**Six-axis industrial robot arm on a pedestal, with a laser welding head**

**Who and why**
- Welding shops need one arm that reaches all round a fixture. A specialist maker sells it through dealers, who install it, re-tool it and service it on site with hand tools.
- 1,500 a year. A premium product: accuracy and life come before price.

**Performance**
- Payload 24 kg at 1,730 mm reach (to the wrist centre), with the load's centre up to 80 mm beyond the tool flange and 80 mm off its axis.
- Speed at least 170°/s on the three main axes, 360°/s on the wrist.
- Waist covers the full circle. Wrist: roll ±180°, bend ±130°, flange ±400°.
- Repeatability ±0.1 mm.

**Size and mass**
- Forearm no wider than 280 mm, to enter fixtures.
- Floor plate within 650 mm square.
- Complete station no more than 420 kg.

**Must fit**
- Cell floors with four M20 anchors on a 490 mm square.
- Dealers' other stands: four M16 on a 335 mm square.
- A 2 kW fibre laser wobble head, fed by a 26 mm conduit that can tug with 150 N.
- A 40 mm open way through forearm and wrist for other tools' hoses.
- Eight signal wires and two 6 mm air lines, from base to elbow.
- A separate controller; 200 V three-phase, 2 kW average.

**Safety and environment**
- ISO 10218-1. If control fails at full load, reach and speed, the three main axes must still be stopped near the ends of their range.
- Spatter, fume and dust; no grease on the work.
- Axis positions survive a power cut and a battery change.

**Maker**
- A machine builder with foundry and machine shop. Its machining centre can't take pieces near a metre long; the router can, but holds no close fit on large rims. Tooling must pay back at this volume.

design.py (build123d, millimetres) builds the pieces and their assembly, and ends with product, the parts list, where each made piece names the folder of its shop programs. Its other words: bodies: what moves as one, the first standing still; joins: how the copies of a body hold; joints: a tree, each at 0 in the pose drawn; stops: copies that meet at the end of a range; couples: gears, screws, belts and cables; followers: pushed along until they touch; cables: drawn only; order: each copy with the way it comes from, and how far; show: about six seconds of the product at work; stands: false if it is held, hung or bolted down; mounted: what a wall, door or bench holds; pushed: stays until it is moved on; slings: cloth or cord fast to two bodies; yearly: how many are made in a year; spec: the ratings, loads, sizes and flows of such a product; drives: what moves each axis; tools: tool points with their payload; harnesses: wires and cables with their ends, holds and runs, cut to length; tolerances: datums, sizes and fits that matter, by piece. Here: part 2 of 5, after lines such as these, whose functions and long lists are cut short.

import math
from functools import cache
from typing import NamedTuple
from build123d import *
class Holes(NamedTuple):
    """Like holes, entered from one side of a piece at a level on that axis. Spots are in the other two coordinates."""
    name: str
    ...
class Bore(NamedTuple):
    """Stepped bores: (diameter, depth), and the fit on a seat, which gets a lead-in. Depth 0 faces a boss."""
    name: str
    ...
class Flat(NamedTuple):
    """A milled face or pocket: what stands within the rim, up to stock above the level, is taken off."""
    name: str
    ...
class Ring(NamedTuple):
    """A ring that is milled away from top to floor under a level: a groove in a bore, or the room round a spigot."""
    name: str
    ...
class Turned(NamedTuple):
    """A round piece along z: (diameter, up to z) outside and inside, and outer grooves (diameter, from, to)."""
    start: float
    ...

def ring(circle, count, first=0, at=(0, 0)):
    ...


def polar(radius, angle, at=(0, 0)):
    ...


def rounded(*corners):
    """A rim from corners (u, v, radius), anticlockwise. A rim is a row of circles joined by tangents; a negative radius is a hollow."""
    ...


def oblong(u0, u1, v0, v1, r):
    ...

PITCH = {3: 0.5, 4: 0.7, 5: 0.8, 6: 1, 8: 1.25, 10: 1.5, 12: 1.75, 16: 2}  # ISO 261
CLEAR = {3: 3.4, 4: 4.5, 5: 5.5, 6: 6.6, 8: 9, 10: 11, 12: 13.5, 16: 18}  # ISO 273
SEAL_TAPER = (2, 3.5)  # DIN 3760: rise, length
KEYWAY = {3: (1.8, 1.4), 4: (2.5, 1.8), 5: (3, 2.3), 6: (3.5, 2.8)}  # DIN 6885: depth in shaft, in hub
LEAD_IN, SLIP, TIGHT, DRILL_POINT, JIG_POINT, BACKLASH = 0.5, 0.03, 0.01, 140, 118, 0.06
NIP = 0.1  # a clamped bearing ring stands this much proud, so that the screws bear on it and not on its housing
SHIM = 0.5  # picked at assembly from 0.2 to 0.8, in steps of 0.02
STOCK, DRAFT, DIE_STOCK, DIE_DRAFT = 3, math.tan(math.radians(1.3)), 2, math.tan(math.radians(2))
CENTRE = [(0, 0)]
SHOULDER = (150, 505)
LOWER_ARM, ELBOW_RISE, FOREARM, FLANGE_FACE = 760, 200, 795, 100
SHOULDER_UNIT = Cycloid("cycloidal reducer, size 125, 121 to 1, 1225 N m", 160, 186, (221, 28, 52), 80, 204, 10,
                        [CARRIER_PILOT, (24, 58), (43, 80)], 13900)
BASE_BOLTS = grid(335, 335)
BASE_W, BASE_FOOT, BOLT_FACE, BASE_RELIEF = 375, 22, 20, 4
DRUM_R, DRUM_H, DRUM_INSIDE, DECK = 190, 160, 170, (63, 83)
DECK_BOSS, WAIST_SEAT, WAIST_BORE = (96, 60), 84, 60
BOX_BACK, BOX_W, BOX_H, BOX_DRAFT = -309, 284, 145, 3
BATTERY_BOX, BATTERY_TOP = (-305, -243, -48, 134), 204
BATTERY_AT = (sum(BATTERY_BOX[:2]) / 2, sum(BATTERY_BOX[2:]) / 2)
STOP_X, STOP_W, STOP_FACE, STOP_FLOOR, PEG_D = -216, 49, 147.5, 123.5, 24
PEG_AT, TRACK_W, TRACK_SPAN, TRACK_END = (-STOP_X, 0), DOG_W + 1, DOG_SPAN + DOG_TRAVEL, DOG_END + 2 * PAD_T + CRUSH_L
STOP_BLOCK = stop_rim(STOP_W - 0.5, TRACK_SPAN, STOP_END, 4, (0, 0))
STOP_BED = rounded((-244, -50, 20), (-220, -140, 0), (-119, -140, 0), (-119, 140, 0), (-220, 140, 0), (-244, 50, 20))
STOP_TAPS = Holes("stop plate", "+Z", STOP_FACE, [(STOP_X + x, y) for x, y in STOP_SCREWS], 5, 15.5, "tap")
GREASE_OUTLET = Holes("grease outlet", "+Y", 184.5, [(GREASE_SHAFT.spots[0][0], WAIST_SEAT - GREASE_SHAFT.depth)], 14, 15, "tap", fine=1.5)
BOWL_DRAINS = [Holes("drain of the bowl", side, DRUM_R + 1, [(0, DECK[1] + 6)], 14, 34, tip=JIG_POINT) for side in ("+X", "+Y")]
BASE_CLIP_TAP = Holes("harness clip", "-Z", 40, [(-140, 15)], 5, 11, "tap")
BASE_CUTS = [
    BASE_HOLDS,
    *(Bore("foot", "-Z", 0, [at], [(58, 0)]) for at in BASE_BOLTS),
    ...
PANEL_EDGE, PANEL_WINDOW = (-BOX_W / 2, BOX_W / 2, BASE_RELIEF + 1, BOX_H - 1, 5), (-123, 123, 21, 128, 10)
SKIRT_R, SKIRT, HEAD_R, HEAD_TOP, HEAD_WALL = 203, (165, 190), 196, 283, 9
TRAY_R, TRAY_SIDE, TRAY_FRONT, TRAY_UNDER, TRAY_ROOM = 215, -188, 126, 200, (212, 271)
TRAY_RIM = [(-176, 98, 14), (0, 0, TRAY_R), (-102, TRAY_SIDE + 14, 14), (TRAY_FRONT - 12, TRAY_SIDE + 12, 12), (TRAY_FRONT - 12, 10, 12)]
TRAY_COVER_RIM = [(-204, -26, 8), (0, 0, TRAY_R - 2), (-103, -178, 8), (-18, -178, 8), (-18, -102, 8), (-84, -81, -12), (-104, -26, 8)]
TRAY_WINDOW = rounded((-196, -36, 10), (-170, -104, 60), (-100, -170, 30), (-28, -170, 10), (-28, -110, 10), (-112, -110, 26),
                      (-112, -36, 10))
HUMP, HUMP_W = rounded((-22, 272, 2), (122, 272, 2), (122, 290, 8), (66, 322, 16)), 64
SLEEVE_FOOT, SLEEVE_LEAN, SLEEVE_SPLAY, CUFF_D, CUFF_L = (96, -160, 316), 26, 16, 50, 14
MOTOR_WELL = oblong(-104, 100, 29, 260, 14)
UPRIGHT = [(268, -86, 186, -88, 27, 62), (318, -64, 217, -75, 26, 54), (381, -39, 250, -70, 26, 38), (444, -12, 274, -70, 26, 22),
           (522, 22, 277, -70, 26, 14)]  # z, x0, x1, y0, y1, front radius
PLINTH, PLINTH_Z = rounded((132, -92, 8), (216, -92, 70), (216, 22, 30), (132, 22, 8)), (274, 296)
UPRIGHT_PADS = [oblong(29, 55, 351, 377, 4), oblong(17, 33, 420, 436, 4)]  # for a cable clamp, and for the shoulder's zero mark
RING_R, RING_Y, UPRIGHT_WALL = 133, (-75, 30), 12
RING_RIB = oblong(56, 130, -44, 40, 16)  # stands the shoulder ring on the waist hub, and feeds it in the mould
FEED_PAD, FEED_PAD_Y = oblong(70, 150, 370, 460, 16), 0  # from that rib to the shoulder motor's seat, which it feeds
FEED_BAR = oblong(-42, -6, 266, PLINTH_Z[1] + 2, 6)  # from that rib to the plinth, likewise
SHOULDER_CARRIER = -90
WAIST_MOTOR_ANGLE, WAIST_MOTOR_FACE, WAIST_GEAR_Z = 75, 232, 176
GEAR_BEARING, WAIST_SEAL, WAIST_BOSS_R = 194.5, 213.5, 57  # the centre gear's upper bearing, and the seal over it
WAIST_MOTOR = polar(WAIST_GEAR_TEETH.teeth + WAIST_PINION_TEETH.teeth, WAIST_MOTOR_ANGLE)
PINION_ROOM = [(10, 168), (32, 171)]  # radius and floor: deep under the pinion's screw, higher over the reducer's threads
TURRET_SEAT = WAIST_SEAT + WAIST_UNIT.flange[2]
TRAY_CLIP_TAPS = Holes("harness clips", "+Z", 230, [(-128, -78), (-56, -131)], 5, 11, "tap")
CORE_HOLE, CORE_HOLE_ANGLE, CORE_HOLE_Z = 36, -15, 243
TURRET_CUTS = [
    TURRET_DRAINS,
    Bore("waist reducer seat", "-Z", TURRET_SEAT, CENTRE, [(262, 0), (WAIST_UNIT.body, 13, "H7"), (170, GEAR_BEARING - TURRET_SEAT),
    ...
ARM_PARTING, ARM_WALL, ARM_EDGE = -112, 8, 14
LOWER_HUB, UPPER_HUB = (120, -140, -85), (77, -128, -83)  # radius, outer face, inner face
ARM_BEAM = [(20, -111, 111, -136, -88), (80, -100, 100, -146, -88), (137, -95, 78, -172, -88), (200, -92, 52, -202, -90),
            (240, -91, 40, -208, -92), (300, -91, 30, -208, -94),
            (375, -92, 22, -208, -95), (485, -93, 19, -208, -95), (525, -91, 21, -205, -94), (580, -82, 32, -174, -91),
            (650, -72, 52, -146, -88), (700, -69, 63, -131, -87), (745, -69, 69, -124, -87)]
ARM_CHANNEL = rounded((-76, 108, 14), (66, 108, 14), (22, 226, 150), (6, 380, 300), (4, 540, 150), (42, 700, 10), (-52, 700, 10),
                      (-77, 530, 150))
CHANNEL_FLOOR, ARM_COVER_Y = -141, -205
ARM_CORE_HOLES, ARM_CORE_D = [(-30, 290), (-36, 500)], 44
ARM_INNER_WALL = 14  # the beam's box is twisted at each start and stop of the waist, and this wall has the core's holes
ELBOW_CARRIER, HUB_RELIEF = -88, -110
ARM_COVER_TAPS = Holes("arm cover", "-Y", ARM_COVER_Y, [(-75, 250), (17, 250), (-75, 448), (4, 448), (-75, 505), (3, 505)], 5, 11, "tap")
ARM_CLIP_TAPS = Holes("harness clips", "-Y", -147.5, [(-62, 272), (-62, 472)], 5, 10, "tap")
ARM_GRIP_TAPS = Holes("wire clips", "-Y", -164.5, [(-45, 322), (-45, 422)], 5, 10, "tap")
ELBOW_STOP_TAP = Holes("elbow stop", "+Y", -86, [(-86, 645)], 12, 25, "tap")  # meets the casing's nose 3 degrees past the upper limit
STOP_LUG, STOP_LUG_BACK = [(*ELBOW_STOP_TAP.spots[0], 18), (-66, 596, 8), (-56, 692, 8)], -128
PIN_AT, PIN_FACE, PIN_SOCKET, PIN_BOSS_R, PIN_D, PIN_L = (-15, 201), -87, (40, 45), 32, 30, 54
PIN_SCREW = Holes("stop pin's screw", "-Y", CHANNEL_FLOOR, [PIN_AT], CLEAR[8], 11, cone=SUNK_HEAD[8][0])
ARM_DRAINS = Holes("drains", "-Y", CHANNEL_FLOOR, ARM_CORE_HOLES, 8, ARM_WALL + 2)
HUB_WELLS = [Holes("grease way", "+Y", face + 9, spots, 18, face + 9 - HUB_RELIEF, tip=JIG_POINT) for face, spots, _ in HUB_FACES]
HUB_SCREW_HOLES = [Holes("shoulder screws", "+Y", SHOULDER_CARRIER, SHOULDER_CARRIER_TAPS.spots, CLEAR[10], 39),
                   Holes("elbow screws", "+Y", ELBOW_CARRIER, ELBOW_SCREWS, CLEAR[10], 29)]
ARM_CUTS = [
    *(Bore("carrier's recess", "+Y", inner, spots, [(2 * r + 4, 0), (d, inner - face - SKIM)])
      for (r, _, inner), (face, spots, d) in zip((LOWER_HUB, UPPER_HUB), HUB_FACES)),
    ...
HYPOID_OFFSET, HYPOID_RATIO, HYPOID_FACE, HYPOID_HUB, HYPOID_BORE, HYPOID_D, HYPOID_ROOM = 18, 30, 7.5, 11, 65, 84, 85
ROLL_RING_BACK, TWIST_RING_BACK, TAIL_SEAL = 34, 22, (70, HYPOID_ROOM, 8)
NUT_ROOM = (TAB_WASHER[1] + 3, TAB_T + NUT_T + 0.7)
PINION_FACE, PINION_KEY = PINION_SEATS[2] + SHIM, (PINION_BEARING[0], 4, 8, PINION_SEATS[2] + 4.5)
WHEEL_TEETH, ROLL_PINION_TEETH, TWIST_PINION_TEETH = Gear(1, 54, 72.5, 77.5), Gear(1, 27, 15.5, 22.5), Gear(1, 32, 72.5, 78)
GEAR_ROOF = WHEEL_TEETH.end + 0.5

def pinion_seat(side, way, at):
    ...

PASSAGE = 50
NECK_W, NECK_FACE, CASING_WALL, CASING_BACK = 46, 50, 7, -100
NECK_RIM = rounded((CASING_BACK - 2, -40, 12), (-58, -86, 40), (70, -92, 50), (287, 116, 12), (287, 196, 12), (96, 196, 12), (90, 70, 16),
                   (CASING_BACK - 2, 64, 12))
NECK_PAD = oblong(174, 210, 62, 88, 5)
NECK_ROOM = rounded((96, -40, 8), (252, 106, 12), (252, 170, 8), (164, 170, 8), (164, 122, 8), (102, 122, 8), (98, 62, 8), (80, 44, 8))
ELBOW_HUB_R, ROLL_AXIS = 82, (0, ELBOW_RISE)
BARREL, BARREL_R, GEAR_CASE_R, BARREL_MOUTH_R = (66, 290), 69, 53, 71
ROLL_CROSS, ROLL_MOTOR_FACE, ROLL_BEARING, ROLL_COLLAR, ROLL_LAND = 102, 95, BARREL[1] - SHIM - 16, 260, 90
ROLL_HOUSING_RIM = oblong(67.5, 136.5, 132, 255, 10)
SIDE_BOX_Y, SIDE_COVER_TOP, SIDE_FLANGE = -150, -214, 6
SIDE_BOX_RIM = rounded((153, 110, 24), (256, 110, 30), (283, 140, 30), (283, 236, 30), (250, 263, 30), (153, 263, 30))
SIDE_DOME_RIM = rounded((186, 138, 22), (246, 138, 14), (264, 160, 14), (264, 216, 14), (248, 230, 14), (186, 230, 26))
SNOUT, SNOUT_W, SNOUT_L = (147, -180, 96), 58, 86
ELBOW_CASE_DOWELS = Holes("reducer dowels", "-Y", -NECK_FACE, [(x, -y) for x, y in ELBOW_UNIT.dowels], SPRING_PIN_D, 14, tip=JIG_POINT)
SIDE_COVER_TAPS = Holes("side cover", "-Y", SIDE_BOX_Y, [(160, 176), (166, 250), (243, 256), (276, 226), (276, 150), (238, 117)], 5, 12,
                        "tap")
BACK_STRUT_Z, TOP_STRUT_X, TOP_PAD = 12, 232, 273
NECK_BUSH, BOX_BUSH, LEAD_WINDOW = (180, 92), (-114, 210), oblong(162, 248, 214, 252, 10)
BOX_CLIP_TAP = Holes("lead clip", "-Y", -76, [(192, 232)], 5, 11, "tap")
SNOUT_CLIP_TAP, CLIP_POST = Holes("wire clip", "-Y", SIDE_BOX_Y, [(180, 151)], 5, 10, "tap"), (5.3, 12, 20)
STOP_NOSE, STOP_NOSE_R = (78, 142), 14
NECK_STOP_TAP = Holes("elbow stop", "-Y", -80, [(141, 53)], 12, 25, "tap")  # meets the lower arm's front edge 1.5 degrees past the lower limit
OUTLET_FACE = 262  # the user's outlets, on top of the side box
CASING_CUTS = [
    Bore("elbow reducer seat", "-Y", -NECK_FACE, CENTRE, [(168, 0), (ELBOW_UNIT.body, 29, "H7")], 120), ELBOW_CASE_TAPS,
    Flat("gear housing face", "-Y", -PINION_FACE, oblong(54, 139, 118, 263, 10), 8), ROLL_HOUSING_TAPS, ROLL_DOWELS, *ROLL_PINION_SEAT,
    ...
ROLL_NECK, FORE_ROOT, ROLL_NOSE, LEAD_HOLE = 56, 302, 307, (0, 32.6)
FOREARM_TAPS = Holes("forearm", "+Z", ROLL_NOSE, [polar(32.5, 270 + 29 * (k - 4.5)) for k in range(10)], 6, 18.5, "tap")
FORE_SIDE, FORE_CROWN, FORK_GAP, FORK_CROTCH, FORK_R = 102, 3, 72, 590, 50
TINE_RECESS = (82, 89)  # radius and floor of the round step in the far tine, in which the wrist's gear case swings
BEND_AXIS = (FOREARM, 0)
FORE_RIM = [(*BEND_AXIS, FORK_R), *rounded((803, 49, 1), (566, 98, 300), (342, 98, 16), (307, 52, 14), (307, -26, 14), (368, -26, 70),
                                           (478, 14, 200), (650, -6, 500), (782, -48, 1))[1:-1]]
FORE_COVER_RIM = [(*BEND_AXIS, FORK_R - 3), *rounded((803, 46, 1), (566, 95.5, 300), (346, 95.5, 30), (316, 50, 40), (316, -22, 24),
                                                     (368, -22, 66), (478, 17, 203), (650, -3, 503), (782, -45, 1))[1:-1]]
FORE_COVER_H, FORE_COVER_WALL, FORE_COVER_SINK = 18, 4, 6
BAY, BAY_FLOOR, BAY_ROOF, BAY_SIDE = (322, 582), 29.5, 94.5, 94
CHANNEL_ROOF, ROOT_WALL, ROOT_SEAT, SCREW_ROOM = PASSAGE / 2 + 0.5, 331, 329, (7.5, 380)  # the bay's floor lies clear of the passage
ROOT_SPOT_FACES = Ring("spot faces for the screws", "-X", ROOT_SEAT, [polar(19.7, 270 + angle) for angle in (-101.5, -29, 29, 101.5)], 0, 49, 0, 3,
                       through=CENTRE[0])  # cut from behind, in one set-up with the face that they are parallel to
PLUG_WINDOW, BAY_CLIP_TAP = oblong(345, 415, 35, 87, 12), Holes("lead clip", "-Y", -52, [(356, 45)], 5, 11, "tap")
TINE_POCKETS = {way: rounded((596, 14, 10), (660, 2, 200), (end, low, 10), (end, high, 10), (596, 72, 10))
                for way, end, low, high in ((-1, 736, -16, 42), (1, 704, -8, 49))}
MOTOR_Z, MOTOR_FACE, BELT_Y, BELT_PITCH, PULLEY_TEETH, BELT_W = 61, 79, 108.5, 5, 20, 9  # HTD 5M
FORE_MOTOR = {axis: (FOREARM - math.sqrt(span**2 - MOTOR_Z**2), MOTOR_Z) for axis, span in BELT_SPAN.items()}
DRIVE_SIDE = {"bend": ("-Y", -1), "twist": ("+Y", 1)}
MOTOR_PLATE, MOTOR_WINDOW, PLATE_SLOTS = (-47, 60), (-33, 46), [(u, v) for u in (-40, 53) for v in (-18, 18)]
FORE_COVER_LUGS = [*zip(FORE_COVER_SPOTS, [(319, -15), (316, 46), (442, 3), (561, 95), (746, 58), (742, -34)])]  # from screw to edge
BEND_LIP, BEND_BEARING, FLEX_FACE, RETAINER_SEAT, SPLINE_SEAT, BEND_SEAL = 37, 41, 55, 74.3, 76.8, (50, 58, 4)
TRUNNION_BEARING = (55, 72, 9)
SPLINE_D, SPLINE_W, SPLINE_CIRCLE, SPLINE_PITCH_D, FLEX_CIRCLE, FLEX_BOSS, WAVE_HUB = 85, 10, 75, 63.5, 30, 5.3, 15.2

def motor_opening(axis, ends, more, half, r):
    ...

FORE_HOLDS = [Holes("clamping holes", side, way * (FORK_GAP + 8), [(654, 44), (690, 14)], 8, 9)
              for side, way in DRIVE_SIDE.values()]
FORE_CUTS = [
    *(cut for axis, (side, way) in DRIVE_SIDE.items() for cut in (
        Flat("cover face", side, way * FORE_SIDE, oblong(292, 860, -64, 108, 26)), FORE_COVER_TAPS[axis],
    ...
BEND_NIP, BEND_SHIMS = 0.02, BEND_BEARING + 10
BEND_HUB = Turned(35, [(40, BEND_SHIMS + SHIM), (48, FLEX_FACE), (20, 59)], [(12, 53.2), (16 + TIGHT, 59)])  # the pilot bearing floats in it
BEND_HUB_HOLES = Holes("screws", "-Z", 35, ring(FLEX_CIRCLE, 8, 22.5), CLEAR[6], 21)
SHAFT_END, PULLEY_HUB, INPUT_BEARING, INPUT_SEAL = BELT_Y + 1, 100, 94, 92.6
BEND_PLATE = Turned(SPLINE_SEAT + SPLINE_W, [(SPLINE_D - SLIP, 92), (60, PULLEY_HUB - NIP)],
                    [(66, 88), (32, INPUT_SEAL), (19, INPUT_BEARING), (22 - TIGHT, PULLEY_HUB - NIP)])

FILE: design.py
BEND_PLATE_HOLES = Holes("screws", "-Z", BEND_PLATE.start, ring(SPLINE_CIRCLE, 12), CLEAR[4], 6)
BEND_PORTS = Holes("grease ports", "-Z", BEND_PLATE.inside[0][1], ring(48, 2, 90), 6, 14.5, "tap")
# The trunnion is screwed to the gear cover and turns with the wrist, so that the input shaft's seal alone shuts the gear room.
# Its bearing is pressed on at the bench, and floats in the tine.
GEAR_COVER, TRUNNION_SPIGOT, TRUNNION_END, SNAP_GROOVE = (GEAR_ROOF, GEAR_ROOF + 8), 35, 101, TINE_RECESS[1] + TRUNNION_BEARING[2]
TWIST_INPUT_SEATS, TWIST_INPUT_SEAL = (79, PULLEY_HUB - 8), 91.8
TRUNNION = Turned(GEAR_ROOF + 0.5, [(TRUNNION_SPIGOT - TIGHT, GEAR_COVER[1]), (59, TINE_RECESS[1]), (TRUNNION_BEARING[0] + TIGHT / 2, TRUNNION_END)],
                  [(26 - TIGHT, TWIST_INPUT_SEATS[0] + 8), (18, TWIST_INPUT_SEAL - 4), (22, TWIST_INPUT_SEATS[1] - NIP), (26 - TIGHT, TRUNNION_END)],
                  [(53.3, SNAP_GROOVE, SNAP_GROOVE + 1.6)])
TRUNNION_TAPS = Holes("trunnion", "+Y", GEAR_COVER[1], ring(43, 6), 4, 10, "tap")
TRUNNION_HOLES = Holes("screws", "+Z", TRUNNION_END, TRUNNION_TAPS.spots, CLEAR[4], TRUNNION_END - GEAR_COVER[1] + 0.5, sink=(7.5, 6.5))
TWIST_SHAFT = Turned(TWIST_PINION_TEETH.start, [(34, TWIST_PINION_TEETH.end), (14, TWIST_INPUT_SEATS[0]), (10, SHAFT_END - 0.5)])
PULLEY_KEY, WAVE_KEY, RING_KEY = (10, 3, 8, PULLEY_HUB + 4.2), (11, 4, 10, 84), (60, 4, 18, 21.5)  # shaft, width, length, middle

# ---- Wrist: origin on the bend axis, x along the twist axis ----
TWIST_CROSS = math.sqrt(((WHEEL_TEETH.teeth + TWIST_PINION_TEETH.teeth) / 2) ** 2 - HYPOID_OFFSET**2)
TWIST_WHEEL, TWIST_BEARING = (TWIST_CROSS, -HYPOID_OFFSET), TWIST_CROSS + TWIST_RING_BACK
WRIST_BACK, WRIST_FRONT, WRIST_R, WRIST_MOUTH_R, CHEEK, CHEEK_R = 18, TWIST_BEARING + 13, 54, 59, (25, 38), 36
CHEEK_HOLLOW = [(2, -28, 8), (2, 28, 8), (-14, 24, 8), (-28, 8, 8), (-28, -8, 8), (-14, -24, 8)]  # cores out the gear case's cheek
CHEEK_ROOF, PINION_CORE = PINION_FACE - 8, (13, 42)  # the pinion's seat is cored with this radius, down to this level
LOBE_SCREWS = [polar(34.5, angle, TWIST_WHEEL) for angle in (-76, 36)]
GEAR_CASE_RIM = [(0, 0, 44), (*LOBE_SCREWS[0], 5.5), (*TWIST_WHEEL, 33.5), (*LOBE_SCREWS[1], 5.5)]
GEAR_COVER_TAPS = Holes("gear cover", "+Y", GEAR_COVER[0], [(7, -38), (31, 20), (-31, -19), (-12, 34), *LOBE_SCREWS], 4, 10, "tap")
GEAR_COVER_DOWELS = Holes("cover dowels", "+Y", GEAR_COVER[0], [(-12, -35), (14, 31)], 4, 6, "ream")
TWIST_RETAINER_TAPS = Holes("bearing retainer", "+X", WRIST_FRONT, ring(109, 6), 4, 9.5, "tap")
TWIST_PINION_SEAT = pinion_seat("+Y", 1, TWIST_WHEEL)
FLEX_TAPS = Holes("bend hub", "-Y", -BEND_HUB.start, BEND_HUB_HOLES.spots, 6, 12, "tap")
TWIST_INLET = Holes("grease inlet", "+Y", GEAR_COVER[1], [(60, -28)], 6, 11, "tap", (11, 1))
TWIST_VENT = Holes("grease vent", "-Y", -50, [(54, 18)], 6, 17, "tap")
WRIST_CUTS = [
    Flat("gear cover face", "+Y", GEAR_COVER[0], oblong(-54, 84, -68, 54, 26)),
    Flat("gear room", "+Y", PINION_FACE, [(0, 0, 19), (*TWIST_WHEEL, 29.5)], GEAR_ROOF - PINION_FACE),
    *TWIST_PINION_SEAT, GEAR_COVER_TAPS, GEAR_COVER_DOWELS,
    Bore("bend hub seat", "-Y", -CHEEK[1], CENTRE, [(82, 0), (40, 3 + BEND_NIP, "H7")], stock=17), FLEX_TAPS,
    Ring("room for the bend seal", "-Y", -CHEEK[1], CENTRE, BEND_SEAL[0] - 1, 81.5, 0, CHEEK[1] - BEND_LIP + 0.6, undercut=False),
    Bore("vent face", "-Y", TWIST_VENT.level, TWIST_VENT.spots, [(10, 0)], stock=8), TWIST_VENT,
    Bore("twist bearing seat", "+X", WRIST_FRONT, CENTRE,
         [(122, NIP), (100, 13, "H7"), (91, 14), (HYPOID_ROOM + 0.5, 29), (68, 52, "H7"), (PASSAGE, 58)], 46, 6),
    TWIST_RETAINER_TAPS]
GEAR_CASE_FACE = oblong(-60, 90, -74, 60, 26)
GEAR_COVER_CUTS = [
    Flat("joint face", "-Y", GEAR_COVER[0], GEAR_CASE_FACE, DIE_STOCK), Flat("outer face", "+Y", GEAR_COVER[1], GEAR_CASE_FACE, DIE_STOCK),
    Bore("nut room", "-Y", GEAR_COVER[0], [TWIST_WHEEL], [NUT_ROOM], stock=0),
    GEAR_COVER_DOWELS._replace(side="-Y", depth=10),
    Bore("trunnion seat", "+Y", GEAR_COVER[1], CENTRE, [(TRUNNION_SPIGOT, 9, "H7")], stock=0), TRUNNION_TAPS,
    Holes("screws", "+Y", GEAR_COVER[1], GEAR_COVER_TAPS.spots, CLEAR[4], 10, sink=(8, 4.5)), TWIST_INLET]
FLANGE_D, RING_SPIGOT = 70, TWIST_RING_BACK + 4
TOOL_FLANGE = Turned(TWIST_CROSS + RING_SPIGOT + SHIM, [(FLANGE_D, WRIST_FRONT), (78, 77), (FLANGE_D - SLIP, FLANGE_FACE)],
                     [(PASSAGE, FLANGE_FACE)])
SLEEVE_SEAT = (53, 21)  # in the ring gear, for the sleeve on which the rear seal runs
TWIST_SLEEVE = Turned(-16, [(55, HYPOID_HUB), (SLEEVE_SEAT[0] + 5 * TIGHT, SLEEVE_SEAT[1] - 0.5)], [(PASSAGE, SLEEVE_SEAT[1] - 0.5)])
# Eight screws at 6.5 kN clamp the bearing's inner ring between flange and ring gear: 230 N m at a friction of 0.12
RING_TAPS = Holes("flange", "+Z", RING_SPIGOT, ring(60, 8, 7), 4, 11.5, "tap")
RING_HOLES = Holes("ring gear screws", "+Z", FLANGE_FACE, RING_TAPS.spots, CLEAR[4], FLANGE_FACE - TOOL_FLANGE.start + 0.5, sink=(7.5, 4.5))
TOOL_TAPS = Holes("tool", "+Z", FLANGE_FACE, ring(60, 8, 22.5), 4, 10, "tap")
TOOL_DOWEL = Holes("dowel", "+Z", FLANGE_FACE, [polar(30, 81)], 4, 6, "ream")
TWIST_RETAINER = Turned(WRIST_FRONT, [(2 * WRIST_MOUTH_R + 1, 88)], [(91, 78), (76, 80), (85, 88)])
TWIST_RETAINER_HOLES = Holes("screws", "+Z", 88, TWIST_RETAINER_TAPS.spots, CLEAR[4], 15, sink=(7.5, 88 - WRIST_FRONT - 8))

# ---- Head, struts and conduit ----
# The head's own frame has z along the beam, counted like the flange's, and x toward its camera
HEAD_AT, HEAD_TIP, HEAD_TAIL, HEAD_BARREL, HEAD_BEAM = (8, 164), 305, -62, 50, 8
HEAD_BLOCK, BLOCK_Z = (-38, 22, -30, 52), (112, 186)  # focusing lens and cover glass
HEAD_BODY, BODY_BACK = rounded((-26, -24, 6), (36, -24, 10), (36, 48, 10), (-26, 48, 6)), 28  # wobble mirror and its motor
DRAWER, DRAWER_Z = (-22, 22), (160, 176)
CONE_D, CONE_Z, NOZZLE_L = 36, 214, 22
CAMERA_AT, CAMERA_D, CAMERA_Z = (43, 0), 42, (240, 280)
HEAD_PORTS = {"gas": ("-X", -26, (8, 42)), "water in": ("-Y", -24, (22, 82)), "water out": ("-Y", -24, (4, 74))}
FITTING_FLATS, FITTING_RISE, FITTING_L = 12, 11, 16
TOOL_PLATE, MOUNT_T, REBATE, MOUNT_END = (97, 108), 10, 2, 188
MOUNT_Y = HEAD_AT[1] + HEAD_BLOCK[2] - MOUNT_T, HEAD_AT[1] + HEAD_BLOCK[2]
MOUNT_HALF, MOUNT_FOOT = (HEAD_BLOCK[1] - HEAD_BLOCK[0]) / 2, TOOL_PLATE[1] - REBATE
TOOL_PLATE_RIM = [(0, 0, 42), (MOUNT_HALF - 2, MOUNT_Y[1] - 2, 2), (2 - MOUNT_HALF, MOUNT_Y[1] - 2, 2)]
MOUNT_RIM = oblong(-MOUNT_HALF, MOUNT_HALF, MOUNT_FOOT, MOUNT_END, 1)
MOUNT_TAPS = Holes("foot", "-Z", MOUNT_FOOT, [(x, sum(MOUNT_Y) / 2) for x in (-22, 0, 22)], 5, 13, "tap")
HEAD_TAPS = Holes("head", "-Y", MOUNT_Y[1], [(0, 136), (0, 166)], 6, 12, "tap")
KEY_W, KEY_H, STAND_OFF = 20, 2, 5  # the head slides on a key, this far each way, to set its focus
MOUNT_CUTS = [Flat("key slot", "+Y", MOUNT_Y[1] - KEY_H - 0.5, oblong(-KEY_W / 2, KEY_W / 2, MOUNT_FOOT + 16, MOUNT_END + 10, 4), KEY_H + 0.5),
              *(Flat("screw slot", "+Y", MOUNT_Y[0] - 0.5, [(x, z + way * STAND_OFF, CLEAR[6] / 2) for way in (-1, 1)], MOUNT_T - KEY_H)
                for x, z in HEAD_TAPS.spots)]
TOOL_PLATE_CUTS = [
    Bore("flange seat", "-Z", TOOL_PLATE[0], CENTRE, [(FLANGE_D, 3, "H7"), (PASSAGE, 12)], stock=0),
    Holes("flange screws", "-Z", FLANGE_FACE, TOOL_TAPS.spots, CLEAR[4], 9), TOOL_DOWEL._replace(side="-Z", depth=9),
    Holes("mount screws", "-Z", TOOL_PLATE[0], MOUNT_TAPS.spots, CLEAR[5], 12),
    Flat("rebate for the mount", "+Z", MOUNT_FOOT, oblong(-50, 50, MOUNT_Y[0], MOUNT_Y[1] + 10, 8), REBATE)]
STRUT_D, STRUT_WALL, BACK_STRUT, TOP_STRUT, TOP_STRUT_LEG, STRUT_BEND = 25, 3, 168, 331, 168, 50
BACK_FOOT, TOP_FOOT = (60, 114), (58, 36)
BRACKET_T, BRACKET_BEND, BRACKET_HEEL, BRACKET_TOE, BRACKET_SIDES = 9.53, 19, -125, -96, (-15, 39)
BRACKET_ANGLE, BRACKET_H, WING_FOOT, WING_L = 87.5, 66, 25, 63  # heights count from the centre of the bend
ROD_D, ROD_L, ROD_AT = 13 / 16 * 25.4, 562, (12, 42)
ROD_TAP = Holes("end screw", "-Z", 0, CENTRE, 12, 25, "tap")
CONDUIT_D, TRUNK_D, BUNDLE_D, LEADS_D, CLIP_LEGS = 26, 20, 16, 8, 1.6
BAND, CUSHION, SHAFT_CLIP = 0.8, 2, (234, 55)
BAND_EYE, ANGLE_EYE = (ROLL_NECK + LEADS_D) / 2 + CUSHION + 0.3, (-22, 6, 6)

# ---- Boots: soft cloth sleeves round the harness at shoulder and elbow; a strap sewn to each hem draws it tight on a rubber cuff ----
CUFF_COLLAR, CUFF_SPIGOT = (54, 2.5), (42, 14.5)  # diameter, up to z
BOOT_D, BOOT_WALL = 50, 2
HEM_D, STRAP_W, STRAP_T = CUFF_SPIGOT[0] + 2 * BOOT_WALL - 0.4, 8, 1.5  # the hem is drawn as it squeezes the spigot
FOLDS = {  # of the slack cloth: length, swell, and the slant of the crease at its start
    "Shoulder": [(34, 1, 0), (30, 1.5, -18), (22, 1, -8), (26, 2, 12), (24, 1.5, 2), (36, 2, -10), (44, 1.5, 8), (30, 2, -14), (56, 1.5, -4),
                 (42, 1, 20), (58, 1, 8), (44, 0.5, 16)],
    "Elbow": [(46, 2, 0), (36, 2.5, 8), (30, 2, -8), (34, 2.5, 4), (26, 2, -6), (32, 2.5, 6), (24, 2, -4), (28, 2.5, 8), (34, 2, -4),
              (30, 2, 10), (42, 2.5, -6), (38, 2, 8)]}
BOOT_WAYS = {  # between the cuffs, in the lower arm's frame
    "Shoulder": [(56, -186, -96), (60, -197, -33), (46, -200, 33), (22, -195, 95), (-7, -184, 160), (-26, -176, 220)],
    "Elbow": [(-32, -176, 532), (-39, -192, 589), (-39, -217, 646), (-21, -233, 691), (13, -236, 725), (55, -222, 746), (105, -196, 753)]}


# ---- Modelling helpers ----
SIDES = {"+Z": ((1, 0, 0), (0, 0, 1), 1), "-Z": ((1, 0, 0), (0, 0, -1), -1), "-Y": ((1, 0, 0), (0, -1, 0), 1),
         "+Y": ((1, 0, 0), (0, 1, 0), -1), "+X": ((0, 1, 0), (1, 0, 0), 1), "-X": ((0, 1, 0), (-1, 0, 0), -1)}  # across, outward, hand
UP = (Align.CENTER, Align.CENTER, Align.MIN)


def point(axis, level, u, v):
    return Vector({"X": (level, u, v), "Y": (u, level, v), "Z": (u, v, level)}[axis[-1]])


def spot(side, level=0, at=(0, 0)):
    """The place on a face, z outward."""
    return Plane(point(side, level, *at), *SIDES[side][:2]).location


def arcs(rim, grow=0):
    """For each circle of a rim: where the outline meets it, its middle, where it leaves, the centre, the radius."""
    circles = [(Vector(u, v), r + grow if r else 0) for u, v, r in rim]
    outward = []
    for (a, ra), (b, rb) in zip(circles, circles[1:] + circles[:1]):
        outward.append(math.atan2(b.Y - a.Y, b.X - a.X) - math.acos((ra - rb) / (b - a).length))
    found = []
    for k, (centre, r) in enumerate(circles):
        first, way = outward[k - 1], math.copysign(1, r)
        sweep = way * (way * (outward[k] - first) % math.tau)
        found.append((*(polar(r, math.degrees(first + sweep * part), tuple(centre)) for part in (0, 0.5, 1)), tuple(centre)[:2], r))
    return found


def outline(rim, axis="Z", level=0, grow=0):
    """The sketch of a rim, square to an axis."""
    bends = [[point(axis, level, *p) for p in bend[:3]] for bend in arcs(rim, grow)]
    edges = []
    for (start, middle, end), following in zip(bends, bends[1:] + bends[:1]):
        if (end - start).length > 1e-6:
            edges.append(Edge.make_three_point_arc(start, middle, end))
        edges.append(Edge.make_line(end, following[0]))
    return Face(Wire(edges))


def prism(rim, axis, start, end, grow=0):
    return Solid.extrude(outline(rim, axis, start, grow), point(axis, end - start, 0, 0))


def drafted(rim, axis, *levels, edges=(0, 0)):
    """A rim drawn through (level, growth), with radii on its first and last edge."""
    body = Solid.make_loft([outline(rim, axis, level, grow).outer_wire() for level, grow in levels], ruled=True)
    for (level, _), radius in zip((levels[0], levels[-1]), edges):
        if radius:
            body = body.fillet(radius, body.edges().filter_by_position(getattr(Axis, axis), level - 1e-3, level + 1e-3))
    return body


def half_section(*corners):
    """The sketch to revolve about z, from corners (radius, z) or (radius, z, fillet), anticlockwise."""
    return outline(rounded(*((*c, 0)[:3] for c in corners)), "Y")


def revolved(side, at, *corners):
    return Solid.revolve(half_section(*corners), 360, Axis.Z).moved(spot(side, 0, at))


def post(axis, at, radius, start, end, taper=0):
    """A round boss from start to end, larger at its start by the taper."""
    wide = radius + taper * abs(end - start)
    (z0, r0), (z1, r1) = sorted([(start, wide), (end, radius)])
    return revolved("+" + axis, at, (0, z0), (r0, z0), (r1, z1), (0, z1))


def even(rows, count):
    """Rows at even steps, on curves that pass through the given ones and never overshoot them."""
    rates = [[(v - u) / (b[0] - a[0]) for u, v in zip(a, b)] for a, b in zip(rows, rows[1:])]
    slopes = [rates[0], *([2 * p * q / (p + q) if p * q > 0 else 0 for p, q in zip(a, b)] for a, b in zip(rates, rates[1:])), rates[-1]]
    found = []
    for i in range(count):
        z = rows[0][0] + (rows[-1][0] - rows[0][0]) * i / (count - 1)
        k = max(j for j in range(len(rates)) if rows[j][0] <= z)
        h = rows[k + 1][0] - rows[k][0]
        t = (z - rows[k][0]) / h
        found.append([(1 + 2 * t) * (1 - t) ** 2 * a + t * (1 - t) ** 2 * h * p + t * t * (3 - 2 * t) * b + t * t * (t - 1) * h * q
                      for a, b, p, q in zip(rows[k], rows[k + 1], slopes[k], slopes[k + 1])])
    return found


def stepped(start, steps, way, lands=(), root=0):
    """(radius, z) along the outside (way 1) or the bore (way -1) of a round piece, with a lead-in on each edge that stands out."""
    line = []
    for k, (d, end) in enumerate(steps):
        begin = steps[k - 1][1] if k else start
        for z, other, inward in ((begin, k - 1, 1), (end, k + 1, -1)):
            rise = way * (d - steps[other][0]) / 2 if 0 <= other < len(steps) else 2 * LEAD_IN
            edge = min(LEAD_IN, 0.6 * rise, 0.4 * (end - begin)) if rise > 0.2 else 0
            across, along = SEAL_TAPER if k in lands and inward > 0 else (-root, 2 * root) if rise < 0 else (edge, edge)
            line += [(d / 2 - way * across, z), (d / 2, z + inward * along)][::inward] if along else [(d / 2, z)]
    return line


def lathe_section(piece):
    bore = stepped(piece.start, piece.inside, -1) or [(0, piece.start), (0, piece.outside[-1][1])]
    section = Face(Wire.make_polygon([(r, 0, z) for r, z in stepped(piece.start, piece.outside, 1, piece.lands, piece.root) + bore[::-1]]))
    for d, start, end in piece.grooves:
        section = section.cut(outline(oblong(d / 2, d, start, end, 0), "Y")).face()
    return section


def pilot(holes):
    """Diameter and full depth of the drilled hole."""
    pitch = holes.fine or PITCH.get(holes.d, 0)
    return {"drill": (holes.d, holes.depth), "tap": (round(holes.d - pitch + 0.01, 1), holes.depth + 2 * pitch),
            "ream": (holes.d - 0.2, holes.depth + 1)}[holes.kind]


def cutter(cut):
    """The half section of a hole or bore, its mouth on z = 0."""
    if isinstance(cut, Bore):
        line, top = [(0, cut.stock + 0.5)], cut.stock + 0.5
        for d, depth, *seat in cut.steps:
            mouth = min(top, 0)
            line += [(d / 2 + LEAD_IN, z)
                     for z in sorted({top, mouth}, reverse=True)] + [(d / 2, mouth - LEAD_IN)] if seat else [(d / 2, top)]
            line.append((d / 2, -depth))
            top = -depth
        line.append((0, top))
    elif isinstance(cut, Ring):
        line = [(cut.inner / 2, -cut.top), (cut.outer / 2, -cut.top), (cut.outer / 2, -cut.floor), (cut.inner / 2, -cut.floor)]
    else:
        d, depth = pilot(cut)
        line, top = [(0, 1)], 1
        if cut.cone:
            line, top = [(0, 1), (cut.cone / 2 + 1, 1)], (cut.d - cut.cone) / 2
        for wide, deep in [cut.sink] * bool(cut.sink) + [(cut.d, cut.depth)] * (d < cut.d) + [(d, depth)]:
            line += [(wide / 2, top), (wide / 2, -deep)]
            top = -deep
        line.append((0, top - d / 2 / math.tan(math.radians((cut.tip or DRILL_POINT) / 2))))
    return Face(Wire.make_polygon([(r, 0, z) for r, z in line]))

def machine(*cuts):
    """Takes faces, bores and holes off the part that is being built."""
    for cut in cuts:
        if isinstance(cut, Flat):
            extrude(outline(cut.rim, cut.side, cut.level), cut.stock + 0.5, dir=SIDES[cut.side][1], mode=Mode.SUBTRACT)
        elif isinstance(cut, Ring) and cut.through:
            for at in cut.spots:
                swept = [(*centre, cut.outer / 2) for centre in (cut.through, at)]
                extrude(outline(swept, cut.side, cut.level), -cut.floor, dir=SIDES[cut.side][1], mode=Mode.SUBTRACT)
        else:
            tool = Solid.revolve(cutter(cut), 360, Axis.Z)
            add([tool.moved(spot(cut.side, cut.level, at)) for at in cut.spots], mode=Mode.SUBTRACT)


def tooth_gaps(gear):
    """The sketch of all that a hob takes off a blank: involute flanks of 20 degrees, a tooth on +x."""
    pitch_r = gear.module * gear.teeth / 2
    base_r, root_r, out_r = pitch_r * math.cos(math.radians(20)), pitch_r - 1.25 * gear.module, pitch_r + 1.1 * gear.module
    involute = lambda r: math.sqrt(max(r / base_r, 1) ** 2 - 1) - math.acos(min(base_r / r, 1))
    half = lambda r: math.degrees((math.pi / 2 - BACKLASH) / gear.teeth + involute(pitch_r) - involute(r))
    low_r = max(base_r, root_r)
    radii, edges = (low_r, (low_r + out_r) / 2, out_r), []
    for k in range(gear.teeth):
        at, following = 360 * k / gear.teeth, 360 * (k + 1) / gear.teeth
        rise, fall = [polar(r, at - half(r)) for r in radii], [polar(r, at + half(r)) for r in radii[::-1]]
        floor = [fall[2], polar(root_r, at + half(low_r)), polar(root_r, following - half(low_r)), polar(low_r, following - half(low_r))]
        edges += [Edge.make_three_point_arc(*rise), Edge.make_line(rise[2], fall[0]), Edge.make_three_point_arc(*fall)]
        edges += [Edge.make_line(a, b) for a, b in zip(floor, floor[1:]) if math.dist(a, b) > 1e-6]
    return Face(Wire.make_circle(out_r + 1), [Wire(edges)]).moved(Pos(0, 0, gear.start))


def hob(gear):
    extrude(tooth_gaps(gear), gear.end - gear.start, dir=(0, 0, 1), mode=Mode.SUBTRACT)


def keyway(bore, width, start, end):
    """DIN 6885 keyway through a hub, on +x."""
    add(prism(oblong(0, bore / 2 + KEYWAY[width][1], -width / 2, width / 2, 0), "Z", start, end), mode=Mode.SUBTRACT)


def key_seat(shaft, width, length, middle):
    """DIN 6885 seat in a shaft, on +x."""
    reach = (length - width) / 2
    return Flat("key seat", "+X", shaft / 2 - KEYWAY[width][0], [(0, middle - reach, width / 2), (0, middle + reach, width / 2)],
                KEYWAY[width][0])


def end_tap(shaft):
    return Holes("end screw", "+Z", shaft.outside[-1][1], CENTRE, 4, 10, "tap")


# ---- Castings: a skin with its machining stock, less the rooms that cores leave, then the cuts ----
@cache
def base_skin():
    half = BASE_W / 2
    with BuildPart() as skin:
        add(drafted(oblong(-half, half, -half, half, 14), "Z", (BASE_RELIEF, 0), (BASE_FOOT, -0.5), edges=(0, 2)))
        revolve(half_section((0, BASE_RELIEF), (DRUM_R + 2, BASE_RELIEF), (DRUM_R - 1.5, DRUM_H, 2), (0, DRUM_H)), Axis.Z)
        add(drafted(oblong(BOX_BACK - 2, -100, -BOX_W / 2, BOX_W / 2, 5), "Z", (BASE_RELIEF, BOX_DRAFT), (BOX_H, 0), edges=(0, 2)))
        add(drafted(oblong(*BATTERY_BOX, 6), "Z", (BOX_H - 1, 1.4), (BATTERY_TOP + STOCK, 0)))
        add(drafted(STOP_BLOCK, "Z", (BOX_H - 1, 0.5), (STOP_FACE + STOCK, 0)))
        add([post("Z", at, 18, BASE_RELIEF, -STOCK, 0.1) for at in BASE_BOLTS])
        boss_top = WAIST_SEAT + 4 + STOCK
        revolve(half_section((0, boss_top), (DECK_BOSS[0], boss_top), (DECK_BOSS[0] + 1, DECK[1], 4), (DRUM_INSIDE, DECK[1], 6),
                             (DRUM_INSIDE + 3, DRUM_H + 1), (0, DRUM_H + 1)), Axis.Z, mode=Mode.SUBTRACT)
        add(drafted(oblong(*BATTERY_BOX, 24), "Z", (BOX_H + 2, -8.5), (BATTERY_TOP + STOCK + 1, -6.5), edges=(4, 0)), mode=Mode.SUBTRACT)
    return skin.part


@cache
def base_room():
    under = DECK_BOSS[1] - STOCK
    with BuildPart() as room:
        add(prism(oblong(-BOX_W / 2 + 8, BOX_W / 2 - 8, 12, BOX_H - 8, 14), "X", BOX_BACK + 16, -120))
        add(post("Z", (0, 0), DRUM_R - 2, 0, DRUM_H), mode=Mode.SUBTRACT)
        add(prism(STOP_BED, "Z", STOP_FLOOR - 7, BOX_H), mode=Mode.SUBTRACT)
        add(prism(oblong(*PANEL_WINDOW), "X", BOX_BACK - 8, BOX_BACK + 17))
        add(prism(oblong(-60, 60, 14, 62, 10), "X", -200, -150))
        revolve(half_section((0, BASE_RELIEF - 1), (DRUM_INSIDE + 4, BASE_RELIEF - 1), (DRUM_INSIDE + 2, DECK[0], 6),
                             (DECK_BOSS[0] + 1, DECK[0], 4), (DECK_BOSS[0], under), (26, under), (26, WAIST_SEAT + 8), (0, WAIST_SEAT + 8)),
                Axis.Z)
        with PolarLocations(143, 4, 45):  # ribs under the deck
            with Locations((0, 0, 36)):
                Box(84, 10, 40, align=UP, mode=Mode.SUBTRACT)
        gallery = GREASE_OUTLET.spots[0][0]
        add(prism(oblong(gallery - 12, gallery + 12, under + 1, DECK[1], 4), "Y", 70, DRUM_R), mode=Mode.SUBTRACT)
        add(post("Z", BASE_CLIP_TAP.spots[0], 10, DECK[1], BASE_CLIP_TAP.level - STOCK, 0.05), mode=Mode.SUBTRACT)
        add(post("Z", (BATTERY_AT[0], 0), 14, BOX_H - 12, BOX_H + 3))
    return room.part


def make_base():
    with BuildPart() as base:
        add(base_skin())
        add(base_room(), mode=Mode.SUBTRACT)
        machine(*BASE_CUTS, STOP_TAPS, *BOWL_DRAINS)
    return base.part


def upright(wall=0):
    rims = [(z, rounded((x0 + wall, y0 + wall, 14 - wall), (x1 - wall, y0 + wall, r - wall),
                        (x1 - wall, y1 - wall, min(r, 14 + r / 3) - wall), (x0 + wall, y1 - wall, 14 - wall)))
            for z, x0, x1, y0, y1, r in even(UPRIGHT, 7)]
    return Solid.make_loft([outline(rim, "Z", z).outer_wire() for z, rim in rims])


SLEEVE_MOUTH = Pos(SLEEVE_FOOT) * Rot(0, SLEEVE_LEAN, 0) * Rot(SLEEVE_SPLAY, 0, 0)
CORE_MOUTH = Rot(0, 0, CORE_HOLE_ANGLE) * spot("+X", HEAD_R + 1.5, (0, CORE_HOLE_Z))


@cache
def turret_skin():
    near, far = RING_Y
    with BuildPart() as skin:
        revolve(half_section((0, TURRET_SEAT - STOCK), (127, TURRET_SEAT - STOCK), (129, TRAY_UNDER, 6), (184, TRAY_UNDER, 6),
                             (186, SKIRT[0]), (SKIRT_R - 0.6, SKIRT[0], 2), (SKIRT_R, SKIRT[1]),
                             (HEAD_R + 2, SKIRT[1] + 4, 4), (HEAD_R, HEAD_TOP, 6), (0, HEAD_TOP)), Axis.Z)
        add(drafted(TRAY_RIM, "Z", (TRAY_UNDER + 2, 2), (HEAD_TOP, 0), edges=(6, 0)))
        add(drafted(oblong(190, 235, -20, 20, 8), "Z", (SKIRT[0] + 4, -0.5), (SKIRT[1], 0)))  # stop lug
        add(post("Z", WAIST_MOTOR, 39, TRAY_UNDER + 1, 161, 0.03))
        add(post("Z", PEG_AT, PEG_D / 2, SKIRT[0] + 5, 155.5, 0.03))
        add(drafted(TRAY_COVER_RIM, "Z", (HEAD_TOP - 1, 1), (HEAD_TOP + STOCK, 0.5)))
        add(drafted(oblong(-156, -96, -13, 40, 8), "Z", (HEAD_TOP - 1, 1), (HEAD_TOP + STOCK, 0.5)))
        add(prism(HUMP, "Y", TRAY_SIDE + 1, TRAY_SIDE + 1 + HUMP_W))
        add(post("Z", (0, 0), CUFF_D / 2 + 5, -26, 0).moved(SLEEVE_MOUTH))
        add(drafted(MOTOR_WELL, "Z", (TRAY_ROOM[0], -1), (HEAD_TOP + 5, 1), edges=(3, 0)), mode=Mode.SUBTRACT)
        add(drafted(oblong(WAIST_MOTOR[0] - 65, WAIST_MOTOR[0] + 65, WAIST_MOTOR[1] - 57.5, WAIST_MOTOR[1] + 65, 10), "Z",
                    (TRAY_ROOM[0] - 1, 1), (WAIST_MOTOR_FACE + STOCK, 0)))
        add(post("Z", (0, 0), WAIST_BOSS_R + 1, TRAY_ROOM[0] - 1, WAIST_MOTOR_FACE - 4, 0.05))
        add(upright())
        add(drafted(PLINTH, "Z", (PLINTH_Z[0], 0.5), (PLINTH_Z[1], 0), edges=(6, 4)))
        add([drafted(rim, "Y", (near + 8, 1), (near - 2, 0)) for rim in UPRIGHT_PADS])
        add(revolved("+Y", SHOULDER, (0, near), (RING_R, near, 8), (RING_R, far, 16), (96, far), (93, far + STOCK), (0, far + STOCK)))
    return skin.part


@cache
def turret_rooms():
    """Cable room, waist gear room, shoulder gear room."""
    near, far = RING_Y
    with BuildPart() as room:
        add(post("Z", (0, 0), HEAD_R - HEAD_WALL, *TRAY_ROOM))
        add(prism(TRAY_RIM, "Z", *TRAY_ROOM, -HEAD_WALL + 1))
        add(prism(MOTOR_WELL, "Z", TRAY_UNDER, HEAD_TOP, HEAD_WALL - 1), mode=Mode.SUBTRACT)
        add(upright(UPRIGHT_WALL))
        add(post("Y", SHOULDER, RING_R - 2, near, far), mode=Mode.SUBTRACT)
        add(prism(RING_RIB, "Z", TRAY_UNDER, SHOULDER[1]), mode=Mode.SUBTRACT)
        add(prism(FEED_BAR, "X", 100, SKIRT_R), mode=Mode.SUBTRACT)
        add(post("Z", (0, 0), WAIST_BOSS_R, TRAY_ROOM[0] - 1, WAIST_SEAL + 3, 0.05), mode=Mode.SUBTRACT)
        add(prism(TRAY_WINDOW, "Z", TRAY_ROOM[1] - 1, HEAD_TOP + STOCK + 1))
        add(prism(rounded((-8, 268, 0), (108, 268, 0), (108, 284, 4), (62, 308, 8)), "Y", TRAY_SIDE + 9, TRAY_SIDE + HUMP_W - 5))
        add(post("Z", (0, 0), CUFF_D / 2, -40, 3).moved(SLEEVE_MOUTH))
        add(post("Z", (0, 0), CORE_HOLE / 2, -16, 2).moved(CORE_MOUTH))
        add([post("Z", at, 9, TRAY_ROOM[0] - 1, TRAY_CLIP_TAPS.level + STOCK, 0.05) for at in TRAY_CLIP_TAPS.spots], mode=Mode.SUBTRACT)
    waist = revolved("+Z", (0, 0), (0, 138), (96, 138), (96, 154), (82, 154), (82, 191.5, 3), (47, 191.5), (47, 202),
                     (37, 202), (37, 210), (29, 210), (29, 219), (0, 219))
    shoulder = revolved("+Y", SHOULDER, (0, near - 2), (110, near - 2), (110, -41), (90, -41), (90, -10), (121, -6, 6), (121, 17, 6),
                        (86, 17, 4), (82, 4, 4), (22, 4), (22, far + 5), (0, far + 5))
    shoulder -= prism(FEED_PAD, "Y", FEED_PAD_Y, far)
    pinion = [post("Z", WAIST_MOTOR, radius, floor, WAIST_MOTOR_FACE + STOCK + 1) for radius, floor in PINION_ROOM]
    return room.part, waist.fuse(*pinion), shoulder


def make_turret():
    with BuildPart() as turret:
        add(turret_skin())
        for room in turret_rooms():
            add(room, mode=Mode.SUBTRACT)
        machine(*TURRET_CUTS)
    return turret.part


def arm_section(z, x0, x1, y0, y1):
    outer, inner, r = 2 * DRAFT * (ARM_PARTING - y0), 2 * DRAFT * (y1 - ARM_PARTING), min(ARM_EDGE - 6, (ARM_PARTING - y0) / 2)
    return outline(rounded((x0 + outer, y0, r), (x1 - outer, y0, r), (x1, ARM_PARTING, 0), (x1 - inner, y1, ARM_EDGE),
                           (x0 + inner, y1, ARM_EDGE), (x0, ARM_PARTING, 0)), "Z", z)


@cache
def arm_skin():
    with BuildPart() as skin:
        loft([arm_section(*row) for row in even(ARM_BEAM, 25)])
        add(drafted(ARM_CHANNEL, "Y", (CHANNEL_FLOOR, -2), (ARM_COVER_Y - 6, 0.5), edges=(5, 0)), mode=Mode.SUBTRACT)
        for at, (r, outer, inner) in (((0, 0), LOWER_HUB), ((0, LOWER_ARM), UPPER_HUB)):
            add(revolved("+Y", at, (0, outer), (r - 1, outer, 10), (r, ARM_PARTING), (r - 1, inner + STOCK), (0, inner + STOCK)))
        add(revolved("+Y", (0, 0), (86, HUB_RELIEF, 5), (108, HUB_RELIEF, 5), (109, -80), (85, -80)), mode=Mode.SUBTRACT)
        add(post("Y", (0, 0), SHOULDER_UNIT.carrier / 2 - STOCK, -80, SHOULDER_CARRIER + 2, 0.04), mode=Mode.SUBTRACT)
        add([post("Y", at, 7, CHANNEL_FLOOR + 2, ARM_COVER_Y - 2, DRAFT) for at in ARM_COVER_TAPS.spots])
        add([post("Y", at, 7, CHANNEL_FLOOR + 2, taps.level - STOCK, 0.05) for taps in (ARM_CLIP_TAPS, ARM_GRIP_TAPS) for at in taps.spots])
        add(post("Y", PIN_AT, PIN_BOSS_R, ARM_PARTING + 2, PIN_FACE + STOCK, 0.05))
        lug_face = ELBOW_STOP_TAP.level + STOCK
        add(drafted(STOP_LUG, "Y", (STOP_LUG_BACK, -0.5), (ARM_PARTING, 0), (lug_face - 9, -0.6), edges=(4, 0)))
        add(post("Y", ELBOW_STOP_TAP.spots[0], 16, lug_face - 12, lug_face, 0.05))
    return skin.part


@cache
def arm_room():
    with BuildPart() as room:
        loft([outline(oblong(x0 + ARM_WALL + 1, x1 - ARM_WALL - 1, CHANNEL_FLOOR + ARM_WALL, y1 - ARM_INNER_WALL, 8), "Z", z)
              for z, x0, x1, _, y1 in even(ARM_BEAM, 25)[4:21]])
        add([post("Y", at, ARM_CORE_D / 2, ARM_PARTING, -88) for at in ARM_CORE_HOLES])
        add(post("Y", PIN_AT, PIN_BOSS_R, CHANNEL_FLOOR, -88), mode=Mode.SUBTRACT)
    return room.part


def make_lower_arm():
    with BuildPart() as arm:
        add(arm_skin())
        add(arm_room(), mode=Mode.SUBTRACT)
        machine(ARM_DRAINS, *HUB_WELLS, *ARM_CUTS, *HUB_SCREW_HOLES, PIN_SCREW, ELBOW_STOP_TAP)
    return arm.part


@cache
def casing_skin():
    back, front = BARREL
    face = NECK_FACE + STOCK
    with BuildPart() as skin:
        add(drafted(NECK_RIM, "Y", (-NECK_W, 0), (0, 1.2), (NECK_W, 0), edges=(9, 9)))
        add(drafted(NECK_PAD, "Y", (1 - NECK_W, 1), (-NECK_W - 3, 0)))
        add(revolved("+Y", (0, 0), (0, -face), (ELBOW_HUB_R - 1, -face), (ELBOW_HUB_R + 0.5, 0), (ELBOW_HUB_R - 1, face, 6), (0, face)))
        add(revolved("+X", ROLL_AXIS, (0, back - 5), (30, back - 5), (GEAR_CASE_R, back - 2), (GEAR_CASE_R, 118, 10), (BARREL_R, 138, 14),
                     (BARREL_R, 266), (BARREL_MOUTH_R, 270), (BARREL_MOUTH_R, front + 2), (50, front + 5), (0, front + 5)))
        add(drafted(ROLL_HOUSING_RIM, "Y", (-PINION_FACE - STOCK, 0), (0, 1.5), (14, 1), edges=(0, 10)))
        add(post("Y", STOP_NOSE, STOP_NOSE_R, 0, -PINION_FACE - STOCK, DRAFT))
        add(post("Y", NECK_STOP_TAP.spots[0], 17, 1 - NECK_W, NECK_STOP_TAP.level - STOCK, 0.12))
        add(drafted(SIDE_BOX_RIM, "Y", (SIDE_BOX_Y - STOCK, 0), (0, 3.4)))
        add(drafted(oblong(TOP_STRUT_X - 31, TOP_STRUT_X + 31, 250, TOP_PAD + 2, 3), "Y", (-20, 0), (0, 0.5), (20, 0)))
    return skin.part


@cache
def casing_rooms():
    """Cable and roll gear room, elbow gear room."""
    back, front = BARREL
    inside = BARREL_R - CASING_WALL - 1
    with BuildPart() as room:
        add(prism(rounded((160, 118, 18), (254, 118, 24), (254, 254, 24), (160, 254, 24)), "Y", -78, -20))
        add(prism(SIDE_BOX_RIM, "Y", SIDE_BOX_Y + 16, -76, -CASING_WALL + 1))
        add(prism(SIDE_BOX_RIM, "Y", SIDE_BOX_Y - STOCK - 1, SIDE_BOX_Y + 17, -14))
        add(prism(NECK_ROOM, "Y", -NECK_W + CASING_WALL, NECK_W - CASING_WALL))
        add(post("X", ROLL_AXIS, inside + 6, back, front), mode=Mode.SUBTRACT)  # the barrel guides the wrist leads all round
        add(revolved("+X", ROLL_AXIS, (0, back - 7), (39, back - 7), (39, 142), (45, 152), (inside, 157, 6),
                     (inside, ROLL_COLLAR - 4, 4), (51, ROLL_COLLAR - 4), (51, front + 7), (0, front + 7)))
        add(prism(LEAD_WINDOW, "Y", -78, -20))
        add(prism(oblong(185, 199, 225, 270, 6), "Y", BOX_CLIP_TAP.level, BOX_CLIP_TAP.level + 18), mode=Mode.SUBTRACT)
        add(prism([(*SNOUT_CLIP_TAP.spots[0], 8), (160, 140, 14)], "Y", SIDE_BOX_Y - STOCK - 1, SIDE_BOX_Y + 16), mode=Mode.SUBTRACT)
        add(prism(oblong(206, 254, OUTLET_FACE - 8, 270, 3), "Y", SIDE_BOX_Y + 16, -76), mode=Mode.SUBTRACT)
        add(post("Y", NECK_STOP_TAP.spots[0], 14, -NECK_W, NECK_W), mode=Mode.SUBTRACT)  # ties the buffer's boss to both walls
    return room.part, revolved("+Y", (0, 0), (0, -55), (63, -55), (63, -20), (66, -16), (66, 26, 6), (16, 26), (16, 55), (0, 55))


def make_elbow_casing():
    with BuildPart() as casing:
        add(casing_skin())
        for room in casing_rooms():
            add(room, mode=Mode.SUBTRACT)
        machine(*CASING_CUTS, ELBOW_CASE_DOWELS)
    return casing.part


SNOUT_MOUTH = Plane(SNOUT, (0, 1, 0), (-1, 0, -1)).location
SIDE_COVER_CUTS = [Flat("joint face", "+Y", SIDE_BOX_Y, oblong(108, 298, 58, 278, 26)),
                   Holes("screws", "+Y", SIDE_BOX_Y, SIDE_COVER_TAPS.spots, CLEAR[5], SIDE_FLANGE + 0.5)]


def side_dome(wall):
    foot, top = outline(SIDE_BOX_RIM, "Y", SIDE_BOX_Y + 2 + bool(wall), -11 - wall), outline(SIDE_DOME_RIM, "Y",
            SIDE_COVER_TOP + wall, -wall)
    dome = Solid.make_loft([foot.outer_wire(), outline(SIDE_BOX_RIM, "Y", SIDE_BOX_Y - 34, -14 - wall).outer_wire(), top.outer_wire()],
                           ruled=True)
    return dome.fillet(9 - wall, dome.edges().group_by(Axis.Y)[0])


@cache
def side_cover_skin():
    joint, half = SIDE_BOX_Y + 2 - SNOUT[1], SNOUT_W / 2
    arch = rounded((-half, -half + 0.6, half - 2), (joint, -half - 0.8, 0), (joint, half + 0.8, 0), (-half, half - 0.6, half - 2))
    with BuildPart() as skin:
        add(prism(arch, "Z", -SNOUT_L, 1).moved(SNOUT_MOUTH))
        split(bisect_by=Plane(SNOUT_MOUTH * Rot(0, -1.5, 0)), keep=Keep.BOTTOM)
        add(drafted(SIDE_BOX_RIM, "Y", (SIDE_BOX_Y - SIDE_FLANGE, -0.3), (SIDE_BOX_Y + 2, 0), edges=(1.5, 0)))
        add(side_dome(0))
    return skin.part


@cache
def side_cover_room():
    return side_dome(4).fuse(post("Z", (0, 0), CUFF_D / 2, -SNOUT_L, 2).moved(SNOUT_MOUTH))


def make_side_cover():
    with BuildPart() as cover:
        add(side_cover_skin())
        add(side_cover_room(), mode=Mode.SUBTRACT)
        machine(*SIDE_COVER_CUTS)
    return cover.part


@cache
def forearm_skin():
    side = FORE_SIDE + 2
    with BuildPart() as skin:
        add(drafted(FORE_RIM, "Y", (-side, 0), (0, FORE_CROWN), (side, 0), edges=(6, 6)))
        add(revolved("+X", (0, 0), (0, FORE_ROOT - 5), (BARREL_MOUTH_R - 1, FORE_ROOT - 2),
                     (BARREL_MOUTH_R - 1, 324, 20), (48, 384), (0, 390)))
        for way in (-1, 1):
            add(drafted(TINE_POCKETS[way], "Y", (way * (FORK_GAP + 8), -1), (way * (side + 1), 0), edges=(4, 0)), mode=Mode.SUBTRACT)
    return skin.part


@cache
def forearm_rooms():
    """Motor bay, and the fork's gap with the open channel under the bay."""
    top_screws = FOREARM_TAPS.spots[0], FOREARM_TAPS.spots[-1]
    with BuildPart() as bay:
        add(prism(rounded((BAY[0], BAY_FLOOR, 1), (BAY[1], BAY_FLOOR, 6), (BAY[1], 76, 6), (546, BAY_ROOF - 1, 20), (346, BAY_ROOF - 1, 10),
                          (BAY[0], 58, 10)), "Y", -66, 66))
        add(prism(oblong(342, 548, BAY_FLOOR, BAY_ROOF - 1, 12), "Y", -BAY_SIDE, BAY_SIDE))
        for axis, (_, way) in DRIVE_SIDE.items():
            add(prism(motor_opening(axis, MOTOR_PLATE, 12, 40, 4), "Y", way * 66, way * FORE_SIDE), mode=Mode.SUBTRACT)
            add(prism(motor_opening(axis, MOTOR_WINDOW, -2, 29, 5), "Y", way * 60, way * (MOTOR_FACE + 3)))
            add(prism(motor_opening(axis, MOTOR_PLATE, 0, 29.5, 7), "Y", way * (MOTOR_FACE + 2), way * (FORE_SIDE + 3)))
        add(post("Y", FORE_MOTOR["bend"], 24, 80, FORE_SIDE + 3))  # lets the core's sand out
        add(prism(PLUG_WINDOW, "Y", -80, -FORE_SIDE - 3))
        (x, z), face = BAY_CLIP_TAP.spots[0], BAY_CLIP_TAP.level
        add(prism(oblong(x - 7, x + 7, BAY_FLOOR - 8, z + 7, 6), "Y", face, face + 17), mode=Mode.SUBTRACT)
        add([post("X", at, SCREW_ROOM[0] + 4, BAY[0] - 1, SCREW_ROOM[1] + 4) for at in top_screws], mode=Mode.SUBTRACT)
        add([post("X", at, ROOT_SPOT_FACES.outer / 2 + 4, BAY[0] - 1, ROOT_WALL + 5) for at in ROOT_SPOT_FACES.spots[::3]], mode=Mode.SUBTRACT)
    with BuildPart() as gap:
        add(prism(rounded((FORK_CROTCH, -FORK_GAP, 57), (860, -FORK_GAP, 0), (860, FORK_GAP, 0), (FORK_CROTCH, FORK_GAP, 57)),
                  "Z", -80, 105))
        add(prism(rounded((ROOT_WALL, -44, 3), (470, -FORK_GAP, 200), (700, -FORK_GAP, 0), (700, FORK_GAP, 0), (470, FORK_GAP, 200),
                          (ROOT_WALL, 44, 3)), "Z", -80, CHANNEL_ROOF))
        add([post("X", at, SCREW_ROOM[0], ROOT_WALL, SCREW_ROOM[1]) for at in top_screws])
        add(post("X", (0, 0), PASSAGE / 2 - STOCK, FORE_ROOT - 7, ROOT_WALL + 4))
        add(revolved("+Y", BEND_AXIS, (0, 60), (TINE_RECESS[0], 60), (*TINE_RECESS, 3), (0, TINE_RECESS[1])))
        add(revolved("-Y", BEND_AXIS, (0, BEND_LIP - 2), (38.5, BEND_LIP - 2, 1), (38.5, 58), (FORK_R - 2, 58, 3), (FORK_R - 2, FORK_GAP + 1),
                     (0, FORK_GAP + 1)), mode=Mode.SUBTRACT)
        add(revolved("-Y", BEND_AXIS, (0, -FORE_SIDE - 3), (33, -FORE_SIDE - 3), (33, 0), (26, 0), (26, 80), (39, 80), (39, FORE_SIDE + 3),
                     (0, FORE_SIDE + 3)))
    return bay.part, gap.part

def make_forearm():
    with BuildPart() as forearm:
        add(forearm_skin())
        for room in forearm_rooms():
            add(room, mode=Mode.SUBTRACT)
        machine(*FORE_HOLDS, *FORE_CUTS)
    return forearm.part


@cache
def forearm_cover_skin():
    with BuildPart() as skin:
        add(drafted(FORE_COVER_RIM, "Z", (-DIE_STOCK, 0), (FORE_COVER_H, -1.5), edges=(0, 7)))
        add([drafted([(*end, 4) for end in lug], "Z", (FORE_COVER_H - FORE_COVER_SINK, 0), (FORE_COVER_H + 1, 0.3)) for lug in FORE_COVER_LUGS],
            mode=Mode.SUBTRACT)
    return skin.part


@cache
def forearm_cover_room():
    with BuildPart() as room:
        add(drafted(FORE_COVER_RIM, "Z", (-3, -4.5), (FORE_COVER_H - FORE_COVER_WALL, -6), edges=(0, 3)))
        add([drafted([(*end, 6) for end in lug], "Z", (-4, 0), (FORE_COVER_H, 0.8)) for lug in FORE_COVER_LUGS], mode=Mode.SUBTRACT)
    return room.part
